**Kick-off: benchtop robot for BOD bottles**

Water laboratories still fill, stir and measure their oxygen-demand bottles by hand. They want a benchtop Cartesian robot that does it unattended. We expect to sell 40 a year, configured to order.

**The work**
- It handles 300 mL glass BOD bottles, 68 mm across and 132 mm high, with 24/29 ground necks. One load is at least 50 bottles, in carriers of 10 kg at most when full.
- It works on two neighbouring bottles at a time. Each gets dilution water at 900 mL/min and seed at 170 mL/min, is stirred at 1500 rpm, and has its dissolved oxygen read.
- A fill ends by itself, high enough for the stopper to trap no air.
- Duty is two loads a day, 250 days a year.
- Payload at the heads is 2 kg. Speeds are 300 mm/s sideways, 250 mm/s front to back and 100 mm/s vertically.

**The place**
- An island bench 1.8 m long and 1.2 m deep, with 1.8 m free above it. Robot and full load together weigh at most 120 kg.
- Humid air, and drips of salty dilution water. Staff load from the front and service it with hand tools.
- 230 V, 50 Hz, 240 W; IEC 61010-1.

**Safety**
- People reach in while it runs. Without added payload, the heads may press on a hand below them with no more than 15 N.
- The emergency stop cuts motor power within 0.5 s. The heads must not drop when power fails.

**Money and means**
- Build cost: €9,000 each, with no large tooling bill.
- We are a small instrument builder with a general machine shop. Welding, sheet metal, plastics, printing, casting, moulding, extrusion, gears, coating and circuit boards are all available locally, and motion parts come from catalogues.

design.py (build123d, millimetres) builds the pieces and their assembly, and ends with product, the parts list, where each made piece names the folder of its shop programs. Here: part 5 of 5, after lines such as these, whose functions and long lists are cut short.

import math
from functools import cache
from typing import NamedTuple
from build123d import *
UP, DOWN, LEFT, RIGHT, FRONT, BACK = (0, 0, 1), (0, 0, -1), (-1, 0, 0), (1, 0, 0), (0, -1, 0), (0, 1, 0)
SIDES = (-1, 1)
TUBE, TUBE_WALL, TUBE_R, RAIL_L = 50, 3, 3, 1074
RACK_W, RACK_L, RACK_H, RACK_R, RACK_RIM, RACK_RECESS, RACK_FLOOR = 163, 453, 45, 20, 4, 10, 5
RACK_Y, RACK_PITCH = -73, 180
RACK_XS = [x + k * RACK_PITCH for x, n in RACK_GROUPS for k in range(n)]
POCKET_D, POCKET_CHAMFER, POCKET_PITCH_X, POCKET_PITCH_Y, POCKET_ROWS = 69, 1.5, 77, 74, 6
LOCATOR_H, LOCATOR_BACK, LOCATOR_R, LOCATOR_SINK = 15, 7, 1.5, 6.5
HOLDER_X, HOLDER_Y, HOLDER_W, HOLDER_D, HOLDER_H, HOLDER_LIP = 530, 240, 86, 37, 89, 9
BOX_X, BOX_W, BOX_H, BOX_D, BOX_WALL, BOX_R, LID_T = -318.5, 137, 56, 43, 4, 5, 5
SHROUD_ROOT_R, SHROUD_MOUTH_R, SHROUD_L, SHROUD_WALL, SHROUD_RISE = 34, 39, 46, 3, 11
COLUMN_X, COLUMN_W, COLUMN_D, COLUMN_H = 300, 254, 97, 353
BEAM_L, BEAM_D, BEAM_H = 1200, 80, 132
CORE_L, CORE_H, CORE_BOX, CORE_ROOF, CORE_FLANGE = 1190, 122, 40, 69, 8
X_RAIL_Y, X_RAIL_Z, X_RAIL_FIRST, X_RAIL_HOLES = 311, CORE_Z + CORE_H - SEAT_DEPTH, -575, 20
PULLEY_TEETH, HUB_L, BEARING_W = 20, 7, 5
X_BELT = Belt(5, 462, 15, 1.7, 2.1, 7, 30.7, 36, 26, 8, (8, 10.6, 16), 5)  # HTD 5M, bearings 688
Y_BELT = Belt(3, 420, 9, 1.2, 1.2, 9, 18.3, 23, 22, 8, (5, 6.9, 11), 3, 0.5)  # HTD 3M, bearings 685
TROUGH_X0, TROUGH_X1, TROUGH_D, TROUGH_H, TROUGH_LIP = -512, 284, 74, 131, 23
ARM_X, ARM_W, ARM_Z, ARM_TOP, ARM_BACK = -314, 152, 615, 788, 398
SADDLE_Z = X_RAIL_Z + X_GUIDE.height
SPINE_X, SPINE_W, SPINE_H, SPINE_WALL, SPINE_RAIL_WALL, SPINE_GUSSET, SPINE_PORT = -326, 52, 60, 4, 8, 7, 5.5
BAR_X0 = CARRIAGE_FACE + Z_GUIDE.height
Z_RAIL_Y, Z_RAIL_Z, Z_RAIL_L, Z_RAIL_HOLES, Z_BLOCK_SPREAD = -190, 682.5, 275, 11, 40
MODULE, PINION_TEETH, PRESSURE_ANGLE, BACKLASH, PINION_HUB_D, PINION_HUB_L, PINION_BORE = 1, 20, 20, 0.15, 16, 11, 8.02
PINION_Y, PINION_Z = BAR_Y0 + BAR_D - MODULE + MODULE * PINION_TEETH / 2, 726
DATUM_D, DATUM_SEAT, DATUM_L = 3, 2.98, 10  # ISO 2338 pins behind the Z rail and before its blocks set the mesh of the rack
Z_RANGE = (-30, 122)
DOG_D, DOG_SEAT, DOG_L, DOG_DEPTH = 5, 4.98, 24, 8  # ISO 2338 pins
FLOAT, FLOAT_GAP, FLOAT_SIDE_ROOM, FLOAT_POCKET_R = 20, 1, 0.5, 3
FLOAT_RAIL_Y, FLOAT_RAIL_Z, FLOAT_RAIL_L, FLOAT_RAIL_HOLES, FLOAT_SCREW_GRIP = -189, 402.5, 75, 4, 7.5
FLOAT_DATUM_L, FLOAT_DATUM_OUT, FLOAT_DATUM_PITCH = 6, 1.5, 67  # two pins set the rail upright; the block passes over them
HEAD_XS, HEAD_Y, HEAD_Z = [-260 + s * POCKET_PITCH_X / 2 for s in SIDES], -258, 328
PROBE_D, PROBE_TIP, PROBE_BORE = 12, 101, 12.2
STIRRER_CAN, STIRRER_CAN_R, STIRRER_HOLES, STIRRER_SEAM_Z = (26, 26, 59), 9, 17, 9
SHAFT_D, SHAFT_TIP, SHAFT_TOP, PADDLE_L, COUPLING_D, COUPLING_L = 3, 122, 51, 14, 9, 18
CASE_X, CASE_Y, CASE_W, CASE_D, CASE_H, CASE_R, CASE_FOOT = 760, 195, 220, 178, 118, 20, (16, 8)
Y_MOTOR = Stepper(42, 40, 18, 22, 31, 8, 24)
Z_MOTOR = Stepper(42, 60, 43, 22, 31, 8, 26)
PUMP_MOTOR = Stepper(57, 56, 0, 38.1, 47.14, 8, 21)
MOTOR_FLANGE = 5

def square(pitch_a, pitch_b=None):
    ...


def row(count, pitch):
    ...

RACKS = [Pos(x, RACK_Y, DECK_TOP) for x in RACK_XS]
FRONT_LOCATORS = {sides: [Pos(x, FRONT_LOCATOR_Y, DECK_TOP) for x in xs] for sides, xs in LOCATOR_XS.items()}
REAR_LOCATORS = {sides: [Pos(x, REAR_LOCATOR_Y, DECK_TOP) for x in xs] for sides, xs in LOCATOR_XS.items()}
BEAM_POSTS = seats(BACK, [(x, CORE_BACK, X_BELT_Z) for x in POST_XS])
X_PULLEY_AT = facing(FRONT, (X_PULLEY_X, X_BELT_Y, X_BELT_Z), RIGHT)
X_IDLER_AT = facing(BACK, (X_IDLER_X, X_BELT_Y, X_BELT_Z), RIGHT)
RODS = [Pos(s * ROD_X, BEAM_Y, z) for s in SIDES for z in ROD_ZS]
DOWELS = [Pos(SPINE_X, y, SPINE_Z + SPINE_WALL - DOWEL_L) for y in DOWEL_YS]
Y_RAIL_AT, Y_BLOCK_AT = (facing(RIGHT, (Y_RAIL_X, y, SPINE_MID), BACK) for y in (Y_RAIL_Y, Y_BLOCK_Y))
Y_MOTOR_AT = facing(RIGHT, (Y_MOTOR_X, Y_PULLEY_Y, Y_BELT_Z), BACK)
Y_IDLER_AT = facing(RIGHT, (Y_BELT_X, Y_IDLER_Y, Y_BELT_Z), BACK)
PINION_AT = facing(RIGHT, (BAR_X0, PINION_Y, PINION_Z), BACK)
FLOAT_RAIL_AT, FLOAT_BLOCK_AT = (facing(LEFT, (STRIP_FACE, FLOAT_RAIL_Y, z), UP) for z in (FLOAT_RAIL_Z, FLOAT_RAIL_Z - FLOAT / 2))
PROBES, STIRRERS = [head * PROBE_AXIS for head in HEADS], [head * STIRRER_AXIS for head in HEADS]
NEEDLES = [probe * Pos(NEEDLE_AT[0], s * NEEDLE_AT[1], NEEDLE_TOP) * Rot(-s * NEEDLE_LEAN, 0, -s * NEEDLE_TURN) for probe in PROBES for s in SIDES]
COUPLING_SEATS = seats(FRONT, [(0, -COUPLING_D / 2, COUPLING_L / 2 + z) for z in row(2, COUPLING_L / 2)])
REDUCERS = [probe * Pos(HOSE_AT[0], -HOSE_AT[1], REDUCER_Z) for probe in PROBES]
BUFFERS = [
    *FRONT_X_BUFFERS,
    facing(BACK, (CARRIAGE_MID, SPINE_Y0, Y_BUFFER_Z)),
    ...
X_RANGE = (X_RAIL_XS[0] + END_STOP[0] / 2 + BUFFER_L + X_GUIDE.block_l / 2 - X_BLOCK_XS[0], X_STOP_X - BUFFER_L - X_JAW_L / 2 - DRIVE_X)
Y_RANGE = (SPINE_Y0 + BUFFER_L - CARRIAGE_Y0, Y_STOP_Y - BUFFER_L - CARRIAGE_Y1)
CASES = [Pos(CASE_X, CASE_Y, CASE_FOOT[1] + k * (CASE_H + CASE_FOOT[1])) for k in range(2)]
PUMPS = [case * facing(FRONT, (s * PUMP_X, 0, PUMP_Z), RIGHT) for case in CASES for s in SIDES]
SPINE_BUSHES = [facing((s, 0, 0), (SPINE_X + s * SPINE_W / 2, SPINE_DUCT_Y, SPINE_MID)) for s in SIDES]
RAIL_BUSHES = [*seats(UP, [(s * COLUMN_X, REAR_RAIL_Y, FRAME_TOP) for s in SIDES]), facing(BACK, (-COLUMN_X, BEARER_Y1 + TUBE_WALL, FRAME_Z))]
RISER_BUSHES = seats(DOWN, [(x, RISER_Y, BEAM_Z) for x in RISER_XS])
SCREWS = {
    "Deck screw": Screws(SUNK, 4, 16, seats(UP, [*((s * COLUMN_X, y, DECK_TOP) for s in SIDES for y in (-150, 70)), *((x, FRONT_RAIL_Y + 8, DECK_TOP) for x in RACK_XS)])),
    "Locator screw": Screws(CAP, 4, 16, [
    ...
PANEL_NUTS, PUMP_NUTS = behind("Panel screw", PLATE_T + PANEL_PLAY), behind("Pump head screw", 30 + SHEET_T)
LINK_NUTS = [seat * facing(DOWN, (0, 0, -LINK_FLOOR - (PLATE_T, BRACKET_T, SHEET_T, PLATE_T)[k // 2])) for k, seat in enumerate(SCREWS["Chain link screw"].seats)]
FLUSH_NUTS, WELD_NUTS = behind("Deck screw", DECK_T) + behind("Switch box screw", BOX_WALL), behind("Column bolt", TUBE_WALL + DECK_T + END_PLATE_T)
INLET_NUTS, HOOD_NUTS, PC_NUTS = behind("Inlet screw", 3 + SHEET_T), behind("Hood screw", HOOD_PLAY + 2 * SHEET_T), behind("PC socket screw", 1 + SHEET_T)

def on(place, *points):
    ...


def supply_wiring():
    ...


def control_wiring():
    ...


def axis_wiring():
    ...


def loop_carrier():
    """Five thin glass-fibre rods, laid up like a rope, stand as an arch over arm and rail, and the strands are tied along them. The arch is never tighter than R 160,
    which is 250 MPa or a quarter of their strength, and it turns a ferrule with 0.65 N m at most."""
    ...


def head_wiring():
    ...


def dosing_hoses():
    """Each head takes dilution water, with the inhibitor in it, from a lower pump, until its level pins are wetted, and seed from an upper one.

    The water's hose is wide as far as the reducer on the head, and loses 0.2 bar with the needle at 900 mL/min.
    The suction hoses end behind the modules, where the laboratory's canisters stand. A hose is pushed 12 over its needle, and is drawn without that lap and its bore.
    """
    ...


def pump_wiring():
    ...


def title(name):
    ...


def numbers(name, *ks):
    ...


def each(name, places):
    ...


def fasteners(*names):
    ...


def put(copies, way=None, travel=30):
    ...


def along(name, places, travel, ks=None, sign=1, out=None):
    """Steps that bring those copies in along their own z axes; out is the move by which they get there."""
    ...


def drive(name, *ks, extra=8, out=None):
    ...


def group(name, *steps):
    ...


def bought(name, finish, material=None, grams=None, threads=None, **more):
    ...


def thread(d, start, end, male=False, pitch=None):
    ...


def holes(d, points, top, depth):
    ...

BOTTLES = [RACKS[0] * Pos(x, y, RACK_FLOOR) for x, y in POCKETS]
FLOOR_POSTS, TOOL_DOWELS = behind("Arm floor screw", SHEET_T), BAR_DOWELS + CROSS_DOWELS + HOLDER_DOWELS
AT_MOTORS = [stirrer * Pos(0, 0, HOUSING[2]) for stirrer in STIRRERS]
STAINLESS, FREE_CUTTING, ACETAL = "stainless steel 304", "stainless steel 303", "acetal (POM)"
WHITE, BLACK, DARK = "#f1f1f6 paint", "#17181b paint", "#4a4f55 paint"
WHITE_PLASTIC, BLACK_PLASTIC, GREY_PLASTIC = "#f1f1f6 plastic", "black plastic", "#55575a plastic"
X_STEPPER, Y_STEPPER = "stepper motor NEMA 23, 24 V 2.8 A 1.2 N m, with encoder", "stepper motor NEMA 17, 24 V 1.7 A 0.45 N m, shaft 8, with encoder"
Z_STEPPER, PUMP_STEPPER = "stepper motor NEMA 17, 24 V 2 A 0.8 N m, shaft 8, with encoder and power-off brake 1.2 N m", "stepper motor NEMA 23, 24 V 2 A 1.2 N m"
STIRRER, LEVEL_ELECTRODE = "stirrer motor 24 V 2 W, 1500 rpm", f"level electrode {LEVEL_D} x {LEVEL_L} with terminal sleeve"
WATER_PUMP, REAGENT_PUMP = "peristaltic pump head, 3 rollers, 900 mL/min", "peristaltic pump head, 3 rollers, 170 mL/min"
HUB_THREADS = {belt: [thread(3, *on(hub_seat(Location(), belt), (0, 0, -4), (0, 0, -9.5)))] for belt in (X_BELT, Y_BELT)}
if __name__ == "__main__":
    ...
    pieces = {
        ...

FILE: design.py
        "Sensor nut": {"bought": "ISO4035 M5x0.5"},  # the sensor's own fine-pitch nut
        "X motor": bought(X_STEPPER, BLACK, grams=640),
        "X motor rotor": bought(X_STEPPER, "steel", grams=260),
        "Y motor": bought(Y_STEPPER, BLACK, grams=270, threads=holes(3, square(Y_MOTOR.holes), 0, MOTOR_FLANGE)),
        "Y motor rotor": bought(Y_STEPPER, "steel", grams=85),
        "Z motor": bought(Z_STEPPER, BLACK, grams=560, threads=holes(3, square(Z_MOTOR.holes), 0, MOTOR_FLANGE)),
        "Z motor rotor": bought(Z_STEPPER, "steel", grams=160),
        "X pulley": bought("toothed pulley HTD 5M, 20 teeth, clamping hub 8", "aluminium", "aluminium", threads=HUB_THREADS[X_BELT]),
        "Y pulley": bought("toothed pulley HTD 3M, 20 teeth, clamping hub 8", "aluminium", "aluminium", threads=HUB_THREADS[Y_BELT]),
        "X idler": bought("toothed idler HTD 5M, 20 teeth, with seats for two bearings 688", "aluminium", "aluminium"),
        "Y idler": bought("toothed idler HTD 3M, 20 teeth, with seats for two bearings 685", "aluminium", "aluminium"),
        "X belt": bought(f"toothed belt HTD 5M, 15 wide, endless, {X_BELT.teeth} teeth, steel cord", "black rubber", "rubber"),
        "Y belt": bought(f"toothed belt HTD 3M, 9 wide, endless, {Y_BELT.teeth} teeth", "black rubber", "rubber"),
        **{f"{axis} bearing {ring} ring": {"bought": f"BEARING {size}"} for axis, size in (("X", 688), ("Y", 685)) for ring in ("inner", "outer")},
        "Brush strip": bought("twin brush strip on foam tape, 38 wide", BLACK_PLASTIC, "PA6", flexible=True),
        "Dog pin": {"bought": f"ISO2338 {DOG_D}x{DOG_L}"},
        "Datum pin": {"bought": f"ISO2338 {DATUM_D}x{DATUM_L}"},
        "Float datum pin": {"bought": f"ISO2338 {DATUM_D}x{FLOAT_DATUM_L}"},
        "Hose reducer": bought("barbed reducer for hoses of 5 and 3 bore", WHITE_PLASTIC, "PP"),
        "Junction box": bought("sensor junction box 24 V, 8 ports", "#b9babd plastic", grams=16),
        "Holder insert": {"bought": "INSERT M4x6"},
        "Collar insert": {"bought": "INSERT M3x4"},
        "Oxygen probe": bought("optical dissolved oxygen probe, 12 mm, 24 V, RS-485", "#2c2d30 plastic", grams=55),
        "Level pin": bought(LEVEL_ELECTRODE, "stainless steel", "stainless steel 316"),
        "Level pin sleeve": bought(LEVEL_ELECTRODE, "#d9a514 plastic", "PVC"),
        "Stirrer motor": bought(STIRRER, "#2c2d30 paint", grams=75, threads=holes(3, [(0, y) for y in row(2, STIRRER_HOLES)], 0, -4.5)),
        "Stirrer rotor": bought(STIRRER, "steel", grams=28),
        "Stirrer coupling": bought(f"rigid shaft coupling {SHAFT_D} x {COUPLING_D} x {COUPLING_L}", "stainless steel", FREE_CUTTING,
                                   threads=[thread(3, *on(seat, (0, 0, 0), (0, 0, -3))) for seat in COUPLING_SEATS]),
        "Rubber foot": {"bought": "FOOT {}x{}".format(*CASE_FOOT)},
        "Pump motor": bought(PUMP_STEPPER, BLACK, grams=450, threads=holes(4, square(PUMP_MOTOR.holes), 0, MOTOR_FLANGE)),
        "Pump motor rotor": bought(PUMP_STEPPER, "steel", grams=250),
        "Water pump head": bought(WATER_PUMP, "#d9dadd plastic", "PC"),
        "Water pump rotor": bought(WATER_PUMP, "#d9dadd plastic", "PA6"),
        "Reagent pump head": bought(REAGENT_PUMP, "#d9dadd plastic", "PC"),
        "Reagent pump rotor": bought(REAGENT_PUMP, "#d9dadd plastic", "PA6"),
        **{title(name): bought(f"{standard} M{size}x{length}", "blackened steel" if name == "Switch lid screw" else "stainless steel") for name, (standard, size, length, _) in SCREWS.items()},
    }

    PUMP_HEADS, PUMP_ROTORS = ([f"{kind} pump {part}-{k}" for kind in ("Water", "Reagent") for k in (1, 2)] for part in ("head", "rotor"))
    bodies = {
        "frame": [],
        "arm": [
            *each("X block", 2), "Saddle-1", "Spine-1", "Drive plate-1", "X belt jaw-1", "X jaw cap-1", "Bulkhead-1", "Back plate-1", "Arm cover-1", "Arm side-1", "Arm nose-1", "Arm floor-1",
            *each("Floor spacer", FLOOR_POSTS), "Brush strip-1", "Chain hanger-1", "X chain end link-2", "Y chain end link-1", *numbers("Chain link screw", 3, 4, 5, 6), "Y rail-1", "Y motor-1",
            *each("Lead tie", 2), *each("Motor cable tie", 2), "Y idler spacer-1", "Y idler washer-1",
            "Y motor bracket-1", "Y belt-1", "Y idler sleeve-1", *each("Y bearing inner ring", 2), "Idler block-1", "Y stop-1", *numbers("Buffer", 3, 4), "Home sensor-1", "Sensor nut-1",
            *each("Spine dowel", DOWELS), *each("Spine cable bush", SPINE_BUSHES), *numbers("Chain link nut", 3, 4, 5, 6),
            *fasteners("Saddle screw", "Spine bolt", "Drive plate screw", "Drive jaw screw", "X jaw screw", "Bulkhead screw", "Back plate screw", "Arm cover screw", "Arm floor screw",
                       "Hanger screw", "Y rail screw", "Y motor screw", "Y bracket screw", "Y tension screw", "Y idler screw", "Idler block screw", "Y stop screw")],
        "carriage": [
            "Carriage plate-1", "Y block-1", "Y belt jaw-1", "Y jaw cap-1", "Chain bracket-1", "Y chain end link-2", *numbers("Chain link screw", 7, 8), "Z motor-1", *each("Z block", 2),
            "Z stop-1", *numbers("Buffer", 5, 6), "Home sensor-2", "Sensor nut-2", *numbers("Chain link nut", 7, 8), *numbers("Datum pin", 3, 4),
            *fasteners("Y block screw", "Y jaw screw", "Carriage jaw screw", "Chain bracket screw", "Z block screw", "Z motor screw", "Z stop screw")],
        "bar": [
            "Z bar-1", "Z rail-1", *each("Dog pin", 2), "Tool strip-1", "Float rail-1", "Crash sensor-1", "Sensor nut-3", "Cable rod-1", "Rod foot-1", "Junction box-1", "Cable cap-2",
            "Carrier ferrule-2", "Loop carrier end-2", "Ferrule set screw-2",
            *numbers("Cable clip", 2, 3, 4, 5), *numbers("Clip screw", 2, 3, 4, 5), *numbers("Datum pin", 1, 2), *each("Float datum pin", 2), *numbers("Tool dowel", 1, 2),
            *fasteners("Z rail screw", "Tool strip screw", "Float rail screw", "Cable rod screw", "Rod foot screw", "Rod cap screw", "Junction screw")],
        "heads": [
            "Float block-1", "Tool post-1", "Cross bar-1", *each("Tool dowel", TOOL_DOWELS)[2:],
            *(copy for name in ("Probe holder", "Collar insert", "Probe collar", "Oxygen probe", "Tube guide", "Hose reducer", "Stirrer motor") for copy in each(name, 2)),
            *(copy for name in ("Holder insert", "Dosing needle", "Level pin", "Level pin sleeve") for copy in each(name, 4)),
            *fasteners("Tool post screw", "Cross bar screw", "Probe holder screw", "Probe collar screw", "Collar set screw", "Guide set screw", "Stirrer motor screw")],
        "x pulley": ["X motor rotor-1", "X pulley-1", *numbers("Pulley clamp screw", 1)],
        "x idler": ["X idler-1", *each("X bearing outer ring", 2)],
        "y pulley": ["Y motor rotor-1", "Y pulley-1", *numbers("Pulley clamp screw", 2)],
        "y idler": ["Y idler-1", *each("Y bearing outer ring", 2)],
        "z pinion": ["Z motor rotor-1", "Pinion-1", *fasteners("Pinion set screw")],
        **{f"stirrer {k}": [f"Stirrer rotor-{k}", f"Stirrer coupling-{k}", f"Stirrer shaft-{k}", *numbers("Coupling set screw", 2 * k - 1, 2 * k)] for k in (1, 2)},
        **{f"pump {k + 1}": [f"Pump motor rotor-{k + 1}", rotor] for k, rotor in enumerate(PUMP_ROTORS)},
    }

    CLINCHED = ("Supply panel-1", "Control panel-1", *each("Pump chassis", CASES))
    DIN_MODULES = ["Safety relay-1", "Contactor-1", "Inrush limiter-1", "Terminal block-1"]
    joins = [
        *([bearer, rail, "weld"] for bearer in each("Frame bearer", 2) for rail in ("Front frame rail-1", "Rear frame rail-1")),
        *([f"{end} tube plug-{k}", f"{end} frame rail-1", "press"] for end in ("Front", "Rear") for k in (1, 2)),
        *([nut, tube, "crimp"] for nut, tube in zip(each("Rivet nut", 4), [*each("Frame bearer", 2), "Rear frame rail-1", "Rear frame rail-1"])),
        *([nut, f"Frame bearer-{k // 2 + 1}" if k < 4 else "Front frame rail-1", "crimp"] for k, nut in enumerate(each("Flush rivet nut", FLUSH_NUTS))),
        *([nut, CLINCHED[k // 4], "crimp"] for k, nut in enumerate(each("Panel rivet nut", PANEL_NUTS))),
        *([nut, f"Column plate-{k // 4 * 2 + 1}", "weld"] for k, nut in enumerate(each("Weld nut", WELD_NUTS))),
        *([rack, "Deck-1", "rests"] for rack in each("Rack", RACKS)),
        *([bottle, "Rack-1", "rests"] for bottle in each("Bottle", BOTTLES)),
        *([plate, f"Column shell-{k // 2 + 1}", "weld"] for k, plate in enumerate(each("Column plate", 4))),  # on the inside, so that both ends stay flat
        *([copy, sheet, "press"] for name, counts in (("Clinch nut", (0, 0, 8, 8)), ("Small clinch nut", (2, 0, 4, 4)), ("Clinch stud", (2, 6, 4, 4)))
          for copy, sheet in zip(each(name, sum(counts)), (sheet for sheet, n in zip(CLINCHED, counts) for _ in range(n)))),
        *([standoff, "Control panel-1", "press"] for standoff in each("Board standoff", 4)),
        ["Earth stud-1", "Supply panel-1", "press"],
        *([bush, wall, "press"] for bushes, wall in (  # the short bushes and the grommet snap in, by lips that aren't drawn
            (["Switch cable bush-1"], "Front frame rail-1"), (each("Frame cable bush", RAIL_BUSHES), "Rear frame rail-1"), (["Window grommet-1"], "Back cover-1"),
            (each("Beam cable bush", RISER_BUSHES), "Beam core-1"), (each("Spine cable bush", SPINE_BUSHES), "Spine-1")) for bush in bushes),
        *([dowel, "Spine-1", "press"] for dowel in each("Spine dowel", DOWELS)),
        *([module, "DIN rail-1", "snap"] for module in DIN_MODULES),
        *([f"{axis} pulley-1", f"{axis} motor rotor-1", "clamp"] for axis in "XY"),
        *([f"{axis} bearing outer ring-{k}", f"{axis} idler-1", "press"] for axis in "XY" for k in (1, 2)),
        *([f"Loop carrier end-{k}", f"Carrier ferrule-{k}", "glue"] for k in (1, 2)),
        *([tie, "Chain hanger-1", "tie"] for name in ("Lead tie", "Motor cable tie") for tie in each(name, 2)),
        ["Arm side-1", "Arm cover-1", "weld"],
        *([copy, half, how] for copy, how in (("Arm nose-1", "weld"), ("Brush strip-1", "glue")) for half in ("Arm cover-1", "Arm side-1")),
        *([pin, "Z bar-1", "press"] for pin in each("Dog pin", 2)),
        *([pin, "Z bar-1" if k < 2 else "Carriage plate-1", "press"] for k, pin in enumerate(each("Datum pin", 4))),
        *([pin, "Tool strip-1", "press"] for pin in each("Float datum pin", 2)),
        *([dowel, "Tool strip-1" if k < 2 else "Cross bar-1", "press"] for k, dowel in enumerate(each("Tool dowel", TOOL_DOWELS))),
        *([insert, f"Probe holder-{k // 2 + 1}", "press"] for k, insert in enumerate(each("Holder insert", 4))),  # all inserts are knurled, and pressed in hot
        *([f"Collar insert-{k}", f"Probe holder-{k}", "press"] for k in (1, 2)),
        *([copy, f"Tube guide-{k // 2 + 1}", "glue"] for name in ("Dosing needle", "Level pin") for k, copy in enumerate(each(name, 4))),
        *([rotor, f"Pump motor rotor-{k + 1}", "press"] for k, rotor in enumerate(PUMP_ROTORS)),  # it slides on by hand, and the shaft's flat turns it
        *([foot, f"Pump chassis-{k // 4 + 1}", "glue"] for k, foot in enumerate(each("Rubber foot", 8))),
        *([foot, "Pump hood-1", "rests"] for foot in numbers("Rubber foot", 5, 6, 7, 8)),
    ]

    def hinge(name, body, place):
        return {"name": name, "type": "hinge", "on": body, "moves": name, "at": place.position, "axis": Plane(place).z_dir}

    Z_CLEAR = 100  # the tips pass over the bottles
    joints = [
        {"name": "x", "type": "slide", "on": "frame", "moves": "arm", "at": (ARM_X, X_RAIL_Y, SADDLE_Z), "axis": RIGHT, "range": X_RANGE, "after": {"z": Z_CLEAR}},
        {"name": "y", "type": "slide", "on": "arm", "moves": "carriage", "at": Y_BLOCK_AT.position, "axis": BACK, "range": Y_RANGE, "after": {"z": Z_CLEAR}},
        {"name": "z", "type": "slide", "on": "carriage", "moves": "bar", "at": (BAR_X0, Z_RAIL_Y, PINION_Z), "axis": UP, "range": Z_RANGE},  # in a bottle the heads stop at 0; the rest is for lower vessels
        {"name": "float", "type": "slide", "on": "bar", "moves": "heads", "at": FLOAT_BLOCK_AT.position, "axis": UP, "range": (0, FLOAT), "holds_by": "load"},  # what the heads meet lifts them
        hinge("x pulley", "frame", X_PULLEY_AT), hinge("x idler", "frame", X_IDLER_AT),
        hinge("y pulley", "arm", Y_MOTOR_AT), hinge("y idler", "arm", Y_IDLER_AT),
        hinge("z pinion", "carriage", PINION_AT),
        *(hinge(f"stirrer {k + 1}", "heads", place) for k, place in enumerate(AT_MOTORS)),
        *(hinge(f"pump {k + 1}", "frame", place) for k, place in enumerate(PUMPS)),
    ]

    def idler(axis):
        place = {"X": X_IDLER_AT, "Y": Y_IDLER_AT}[axis]
        way = Plane(place).z_dir
        first, second = ([f"{axis} bearing {ring} ring-{k}" for ring in ("inner", "outer")] for k in (1, 2))  # each is pressed by its outer ring
        return group(f"{axis} idler", put(f"{axis} idler-1"), put(first, -way, 12), put(f"{axis} idler sleeve-1", -way, 25), put(f"{axis} idler spacer-1", way, 20), put(second, way, 12))

    def link_screws(k):
        return [*drive("Chain link screw", 2 * k - 1, 2 * k), *along("Chain link nut", LINK_NUTS, 8, (2 * k - 1, 2 * k))]

    def head(k):
        up, lean = Plane(PROBES[0]).z_dir, Plane(STIRRERS[0]).z_dir
        pair = (2 * k - 1, 2 * k)
        return [
            group(f"stirrer drive {k}", put([f"Stirrer motor-{k}", f"Stirrer rotor-{k}"]), put(f"Stirrer coupling-{k}", -lean, 15), *drive("Coupling set screw", 2 * k)),
            group(f"guide {k}", put(f"Tube guide-{k}"), *along("Dosing needle", NEEDLES, 30, pair, sign=-1), put(numbers("Level pin", *pair) + numbers("Level pin sleeve", *pair), up, 60)),
            group(f"head {k}", put(f"Probe holder-{k}"), put(numbers("Holder insert", *pair), BACK, 10), put(f"Collar insert-{k}", -up, 8),
                  put(f"@stirrer drive {k}", lean, 35), *drive("Stirrer motor screw", *pair, extra=65), put(f"Probe collar-{k}", -up, 20), *drive("Probe collar screw", k),
                  put(f"Oxygen probe-{k}", up, 185), *drive("Collar set screw", k), put(f"@guide {k}", -up, 90), *drive("Guide set screw", k), put(f"Stirrer shaft-{k}", -lean, 180),
                  *drive("Coupling set screw", 2 * k - 1, extra=15)),
        ]

    def pump_module(k):
        pair, four, eight = (2 * k - 1, 2 * k), range(4 * k - 3, 4 * k + 1), range(8 * k - 7, 8 * k + 1)
        return group(
            f"pump module {k}", put(f"Pump chassis-{k}"), put(numbers("Clinch nut", *eight), BACK, 8), put(numbers("Rubber foot", *four), DOWN, 10),
            *along("Small clinch nut", INLET_NUTS + HOOD_NUTS, 6, [2 + n for n in four]), put(numbers("Clinch stud", *(8 + n for n in four)), DOWN, 10),
            *({"put": [f"Pump motor-{n}", f"Pump motor rotor-{n}"], "path": [(0, 30, 0), (0, 0, CASE_H)]} for n in pair), *drive("Pump motor screw", *eight),
            *(put([PUMP_HEADS[n - 1], PUMP_ROTORS[n - 1]], FRONT, 30) for n in pair), *drive("Pump head screw", *eight),
            put(numbers("Pump driver", *pair), UP, CASE_H), put(numbers("Stud nut", *(8 + n for n in four)), UP, CASE_H),
            put(f"Panel connector-{3 + k}", BACK, 20), put(f"Connector nut-{3 + k}", FRONT, 15), put(f"Pump hood-{k}", UP, CASE_H), *drive("Hood screw", *four))

    order = [  # welded parts are coated before anything is fitted to them, and cables are laid before their covers go on
        put("Rear frame rail-1"), put(each("Frame bearer", 2), FRONT), put("Front frame rail-1", FRONT),
        {"put": ["Frame cable bush-3"], "path": [(0, 10, 0), (-RAIL_L / 2, 0, 0)]}, put(numbers("Frame cable bush", 1, 2), UP, 10),
        put(each("Rivet nut", 4), DOWN), *along("Flush rivet nut", FLUSH_NUTS, 12, sign=-1),
        *(put([f"Front tube plug-{k}", f"Rear tube plug-{k}"], (s, 0, 0), 20) for k, s in zip((1, 2), SIDES)),
        put("Switch box-1", FRONT), *drive("Switch box screw", extra=BOX_D), put("Switch cable bush-1", FRONT, TUBE + BOX_D + 5),
        group("switches", put("Switch lid-1"), put(["Button bezel-1", "Start key-1", "Off key-1", "Button lamp-1"], FRONT), put("Button contacts-1", BACK),
              put(["Stop shroud-1", "Stop collar-1", "Stop mushroom-1"], FRONT), put("Stop contacts-1", BACK)),
        put("@switches", FRONT, 40), *drive("Switch lid screw", 1, 2, extra=1, out=(-30, 0, 0)), *drive("Switch lid screw", 3, 4, extra=SHROUD_L),
        put("Deck-1", UP), *drive("Deck screw"),

        put([copy for row_, places in (("Front", FRONT_LOCATORS), ("Rear", REAR_LOCATORS)) for side, sides in (("left", (1,)), ("middle", SIDES), ("right", (-1,)))
             for copy in each(f"{row_} {side} locator", places[sides])], UP), *drive("Locator screw"),
        put("Rear holder-1", UP), *drive("Rear holder screw", extra=HOLDER_H),
        *(group(f"column {k}", put(f"Column shell-{k}"), put(numbers("Column plate", 2 * k - 1, 2 * k), BACK, COLUMN_D),
                put(numbers("Weld nut", *range(4 * k - 3, 4 * k + 1)), UP, 10)) for k in (1, 2)),
        *(put(f"@column {k}", UP) for k in (1, 2)), *drive("Column bolt", extra=TUBE), *(put(copy, UP, 10) for copy in ("Earth washer-5", "Earth tag-3", "Earth washer-3")), *drive("Earth screw"),
        *(group(f"foot {k}", put(f"Levelling foot-{k}"), put(f"Foot lock nut-{k}", UP, 40)) for k in range(1, 5)), *(put(f"@foot {k}", DOWN) for k in range(1, 5)),

        idler("X"),
        group("x drive", put(["X motor-1", "X motor rotor-1"]), put("X pulley-1", FRONT), *drive("Pulley clamp screw", 1), put("X motor mount-1", FRONT, 40),
              put("@X idler", FRONT), {"put": ["X belt-1"], "in_place": "wound"}),  # the belt is hung over both wheels before they are screwed to the core
        group("beam", put("Beam core-1"), put("X rail-1", UP), *drive("X rail screw"), *(put(f"X block-{k}", LEFT, 400) for k in (2, 1)),
              put(each("End stop", 2), UP), *drive("End stop screw"), put(["Idler slide-1", "Tension lug-1"], BACK, 45), *drive("Idler slide screw"), *drive("Tension lug screw"), *drive("X tension screw"),
              put("@x drive", BACK, 45), *drive("X motor screw", extra=40), *drive("X idler screw"),
              put("X stop-1", BACK, 45), *drive("X stop screw"), *along("Buffer", BUFFERS, 10, (1, 2, 7, 8)), put("X home sensor-1", BACK), *drive("X sensor screw")),
        put("Beam cover-1", UP), put("@beam", UP, BEAM_H), *drive("Beam screw", out=(0, COLUMN_D, 0)),
        *along("Beam cable bush", RISER_BUSHES, 25, out=(0, COLUMN_D, 0)),

        put("Saddle-1", UP), *drive("Saddle screw"),
        put("X belt jaw-1", BACK, 45), {"put": ["X jaw cap-1"], "path": [(0, 0, -4), (0, 45, 0)]}, *drive("X jaw screw", extra=2, out=(0, 45, 0)),
        put("Drive plate-1", BACK, 50), *drive("Drive plate screw"), *drive("Drive jaw screw"),
        group("carriage", put("Carriage plate-1"), put(["Z motor-1", "Z motor rotor-1"], LEFT), *drive("Z motor screw"), put(numbers("Datum pin", 3, 4), RIGHT, 10), put(each("Z block", 2), RIGHT), *drive("Z block screw"),
              put("Z stop-1", RIGHT), *drive("Z stop screw"), *along("Buffer", BUFFERS, 10, (5, 6)), put("Home sensor-2", LEFT), put("Sensor nut-2", RIGHT),
              put("Chain bracket-1", BACK), *drive("Chain bracket screw"), put("Y chain end link-2", DOWN), *link_screws(4)),
        group("y drive", put("Y motor bracket-1"), put(["Y motor-1", "Y motor rotor-1"], LEFT, 60), *drive("Y motor screw"), put("Y pulley-1", RIGHT), *drive("Pulley clamp screw", 2)),
        idler("Y"),
        group("bulkhead", put("Bulkhead-1"), put("Idler block-1", BACK), *drive("Idler block screw"), put("@Y idler", RIGHT, 100), put("Y idler washer-1", RIGHT), *drive("Y idler screw"), *along("Buffer", BUFFERS, 10, (3,))),
        group("z bar", put("Z bar-1"), put(numbers("Datum pin", 1, 2), LEFT, 10), put("Z rail-1", LEFT), *drive("Z rail screw")),
        group("spine", put("Spine-1"), put(each("Spine dowel", DOWELS), DOWN, 10),
              put("Y rail-1", RIGHT), *drive("Y rail screw"), put("Y block-1", FRONT, 160), put("Y stop-1", RIGHT), *drive("Y stop screw"),
              *along("Buffer", BUFFERS, 10, (4,)), put("Home sensor-1", RIGHT), put("Sensor nut-1", RIGHT), *along("Spine cable bush", SPINE_BUSHES, 12),
              put("@carriage", UP, 150), *drive("Y block screw")),
        put("@spine", UP), *drive("Spine bolt", extra=SPINE_H), put("@y drive", UP), *drive("Y bracket screw", extra=0, out=(-40, 0, 0)),
        put("@bulkhead", FRONT, 40), *drive("Bulkhead screw"), put("Back plate-1", BACK), *drive("Back plate screw"),
        {"put": ["Y belt-1"], "in_place": "wound"},  # laid over its slack wheels
        put("Y belt jaw-1", BACK, 40), *drive("Carriage jaw screw"), put("Y jaw cap-1", BACK, 40), *drive("Y jaw screw"), *drive("Y tension screw"),
        put("@z bar", UP, 280), put("Pinion-1", RIGHT), *drive("Pinion set screw"), put(each("Dog pin", 2), FRONT, 10),
        group("arm floor", put("Arm floor-1"), put("Y chain end link-1", UP), *link_screws(3)),
        put(each("Floor spacer", FLOOR_POSTS), DOWN), put("@arm floor", LEFT, ARM_W), *drive("Arm floor screw"),
        group("arm cover", put("Arm cover-1"), put("Arm side-1", RIGHT), put("Arm nose-1", FRONT, 60), put("Brush strip-1", DOWN, 180)), put("@arm cover", UP, 220), *drive("Arm cover screw"),

        put(each("Guard rod", RODS), FRONT, CORE_BOX), *drive("Guard rod screw"),
        put(each("Back cover spacer", BEAM_POSTS), BACK, 45), put(["Back cover-1", "Belt hatch-1"], BACK, 100), put("Window grommet-1", BACK, 10), *drive("Back cover screw"), *drive("Back cover lip screw"),
        group("hanger", put("Chain hanger-1"), put("X chain end link-2", UP, 20), *link_screws(2)), put("@hanger", BACK, 50), *drive("Hanger screw"),
        {"put": [*each("Lead tie", 2), *each("Motor cable tie", 2)], "in_place": "tied"},
        group("trough", put("Chain trough-1"), put("X chain end link-1", UP), *link_screws(1), put("Mast-1", UP, 100), *drive("Mast screw"),
              put("Cable cap-1", BACK), *drive("Mast cap screw"), put("Cable clip-1", BACK), *drive("Clip screw", 1)),
        put("Mast stay-1", BACK, 45), put("@trough", BACK, 80), *drive("Trough screw", extra=TROUGH_D), *drive("Mast stay screw"),

        *head(1), *head(2),
        group("cross bar", put("Cross bar-1"), *along("Tool dowel", TOOL_DOWELS, 10, range(3, 9))),
        group("tool", put("Tool strip-1"), *along("Tool dowel", TOOL_DOWELS, 10, (1, 2)), put(each("Float datum pin", 2), LEFT, 10), put("Float rail-1", LEFT), *drive("Float rail screw"),
              put("Float block-1", DOWN, FLOAT_RAIL_L), put("Tool post-1", LEFT), *drive("Tool post screw"), put("Crash sensor-1", RIGHT), put("Sensor nut-3", RIGHT),
              put("Junction box-1", RIGHT), *drive("Junction screw"), put("Rod foot-1", RIGHT, 10), put("@cross bar", FRONT), *drive("Cross bar screw"), *(put(f"@head {k}", FRONT) for k in (1, 2)), *drive("Probe holder screw")),
        put("@tool", LEFT, 20), *drive("Tool strip screw"), put(each("Hose reducer", REDUCERS), FRONT),
        group("cable rod", put("Cable rod-1"), put("Cable cap-2", RIGHT), *drive("Rod cap screw"), put(numbers("Cable clip", 2, 3, 4, 5), RIGHT), *drive("Clip screw", 2, 3, 4, 5)),
        {"put": ["@cable rod"], "path": [(2, 0, 0), (0, 0, 30), (60, 0, 0)]}, *drive("Cable rod screw", extra=25), *drive("Rod foot screw"),
        *(group(f"carrier end {k}", put(f"Carrier ferrule-{k}"), put(f"Loop carrier end-{k}", UP, 20)) for k in (1, 2)), *(put(f"@carrier end {k}", UP, 20) for k in (1, 2)), *drive("Ferrule set screw"),
        put(numbers("Guard washer", 5, 6, 7, 8), FRONT), put("Guard-1", FRONT), put(numbers("Guard washer", 1, 2, 3, 4), FRONT), *drive("Guard screw"),

        group("supply panel", put("Supply panel-1"), *along("Panel rivet nut", PANEL_NUTS, 12, range(1, 5), sign=-1), put(numbers("Small clinch nut", 1, 2), FRONT, 6),
              put(["Earth stud-1", *numbers("Clinch stud", 1, 2)], BACK, 15),
              *(put(copy, FRONT, 15) for copy in ("Earth washer-4", "Earth tag-1", "Earth washer-1", "Earth nut-1", "Earth tag-2", "Earth washer-2", "Earth nut-2")),
              put(["Power supply-1", "DIN rail-1"], FRONT), *drive("Supply screw"), put(numbers("Stud nut", 1, 2), FRONT, 10), put("Mains inlet-1", BACK, 50), *drive("Inlet screw"),
              *(put(module, FRONT) for module in DIN_MODULES)),
        group("control panel", put("Control panel-1"), *along("Panel rivet nut", PANEL_NUTS, 12, range(5, 9), sign=-1), put([*each("Board standoff", 4), *numbers("Clinch stud", *range(3, 9))], BACK, 12),
              put(["Control board-1", *each("Axis driver", 3)], FRONT), *drive("Board screw"), put(numbers("Stud nut", *range(3, 9)), FRONT),
              put([*numbers("Panel connector", 1, 2, 3), "PC socket-1"], BACK, 20), *drive("PC socket screw"), put([*numbers("Connector nut", 1, 2, 3), *each("PC socket nut", PC_NUTS)], FRONT, 15)),
        put("@supply panel", BACK, COLUMN_D), put("@control panel", BACK, COLUMN_D), *drive("Panel screw"),
        pump_module(1), pump_module(2), put("@pump module 1", UP), put("@pump module 2", UP),
        put(each("Rack", RACKS), UP, LOCATOR_H + 3), put(each("Bottle", BOTTLES), UP, RACK_H),
    ]

    def bottle_pair(rack, pocket):
        """The X and Y that bring the heads over a rack's pair of pockets."""
        return {"x": RACK_XS[rack] - sum(HEAD_XS) / 2, "y": RACK_Y + row(POCKET_ROWS, POCKET_PITCH_Y)[pocket] - HEAD_Y}

    AT_WORK = {**{f"stirrer {k}": 1800 for k in (1, 2)}, **{f"pump {k}": 720 for k in range(1, 5)}}
    product = {
        "name": "SEAL MiniLab 1200 BOD robot",
        "yearly": 40,
        "pieces": pieces,
        "bodies": bodies,
        "joins": joins,
        "joints": joints,
        "stops": [
            *({"joint": joint, "at": end, "between": [mover, f"Buffer-{k + 1}"]} for k, (joint, end, mover) in enumerate(zip(
                "xxyyzzxx", X_RANGE + Y_RANGE + Z_RANGE + X_RANGE, ("X block-1", "X belt jaw-1", "Carriage plate-1", "Carriage plate-1", "Dog pin-1", "Dog pin-2", "X block-1", "X belt jaw-1")))),
            *({"joint": "float", "at": end, "between": ["Tool post-1", "Float rail-1"]} for end in (0, FLOAT)),
        ],
        "couples": [
            {"follows": "x pulley", "drive": "x", "ratio": -360 / (PULLEY_TEETH * X_BELT.pitch), "between": ["X pulley-1", "X belt jaw-1"], "belt": "X belt-1"},
            {"follows": "x idler", "drive": "x pulley", "between": ["X idler-1", "X pulley-1"], "belt": "X belt-1"},
            {"follows": "y pulley", "drive": "y", "ratio": 360 / (PULLEY_TEETH * Y_BELT.pitch), "between": ["Y pulley-1", "Y belt jaw-1"], "belt": "Y belt-1"},
            {"follows": "y idler", "drive": "y pulley", "between": ["Y idler-1", "Y pulley-1"], "belt": "Y belt-1"},
            {"follows": "z pinion", "drive": "z", "ratio": -360 / (math.pi * MODULE * PINION_TEETH), "between": ["Pinion-1", "Z bar-1"]},
        ],
        "bends": [["Brush strip-1", copy] for copy in ("Z bar-1", "Z rail-1", "Cable rod-1")],
        "plucks": [["Brush strip-1", copy] for copy in ("Dog pin-1", "Datum pin-2", *fasteners("Z rail screw", "Cable rod screw"))],
        "drives": [
            {"joint": "x", "by": ["X motor-1", "X motor rotor-1"], "rated": 50, "peak": 75, "speed": 300},
            {"joint": "y", "by": ["Y motor-1", "Y motor rotor-1"], "rated": 30, "peak": 47, "speed": 250},
            {"joint": "z", "by": ["Z motor-1", "Z motor rotor-1"], "rated": 58, "peak": 78, "speed": 100, "brake": True},
            *({"joint": f"stirrer {k}", "by": [f"Stirrer motor-{k}", f"Stirrer rotor-{k}"], "rated": 0.008, "peak": 0.025, "speed": 9000} for k in (1, 2)),
            *({"joint": f"pump {k}", "by": [f"Pump motor-{k}", f"Pump motor rotor-{k}"], "rated": 0.7, "peak": 1.2, "speed": 1800 if k < 3 else 720} for k in range(1, 5)),
        ],
        "tools": [{"on": "Cross bar-1", "at": (sum(HEAD_XS) / 2, HEAD_Y, HEAD_Z - PROBE_TIP), "payload_kg": 2}],
        # Mains, 230 V 1.3 A: inlet with switch, filter and fuse, to the supply. Earth: alone to the first tag on the supply panel's stud; from the second tag to the supply and the left column's foot.
        # Logic, 24 V behind the 2 A fuse: the safety relay with its contacts, and the board's Supply plug; the board feeds sensors and probes from it, and makes 5 V 0.5 A.
        # Switched, 24 V behind the 8 A fuse: through the inrush limiter and the 20 A contactor to the board's Switched plug, for all drivers and both stirrers.
        # The relay's delayed contacts hold the contactor, its instant ones feed the brake. On the board each branch has a fuse: 3 A a driver or pump module, 0.5 A the rest.
        # The stop's two contacts or the red key drop the relay: the brake closes, the board halts the axes, and 0.2 s later the drivers are dead.
        # The green key resets it, through the contactor's mirror contact. The buttons' cables come through the left bearer.
        # X motor (2.8 A) and encoder: driver 1. X home sensor: the board. Both lie along the belt channel.
        # Y motor (1.7 A) and encoder: driver 2, through the X chain. Y home sensor: the board, through the X chain.
        # Z motor (2 A) and encoder: driver 3; brake (0.25 A) and Z home sensor: the board; all through both chains. What runs in a chain is chain cable for bends of 5 diameters.
        # Probes, level pins, crash sensor and stirrers (0.1 A each): the junction box, the overhead loop and the board's Head plug.
        # Pump motors (2 A each): a driver each in their module, fed and stepped from the board's two Pumps plugs; supply and return take three poles each of the M12.
        # A fill ends on wetted pins, on a broken lead, or at the count of steps for a bottle's volume.
        # The cores that share a way (plus and minus, a motor's and its encoder's) are drawn as one cable, and the plugs at its ends are left off
        "cables": [*supply_wiring(), *control_wiring(), *axis_wiring(), *head_wiring(), *dosing_hoses(), loop_carrier(), *pump_wiring()],
        "order": order,
        "show": [
            {"move": {"z": Z_CLEAR}, "seconds": 0.6},
            {"move": bottle_pair(0, 1), "seconds": 0.8},
            {"move": {"z": 0}, "seconds": 0.7},
            {"move": AT_WORK, "seconds": 1, "steady": True},
            {"move": {"z": Z_RANGE[1] - 2}, "seconds": 0.6},
            {"move": bottle_pair(4, 5), "seconds": 1.8},
            {"move": {"z": 0}, "seconds": 0.7},
        ],
        "carries": [{"on": each("Rack", RACKS), "newtons": 320}],  # sixty full bottles
        "tolerances": {"together": [["Tool strip", "Z bar"], ["Cross bar", "Tool post"], ["Cross bar", "Probe holder"]]},  # in the jig that sets the heads
        "beside": ["Pump chassis-1"],  # the stacked modules stand on the bench, tied to the robot by cables and hoses only
        "spec": {
            "grams": 66000,
            "volts": 230,
            "watts": 240,
        },
    }
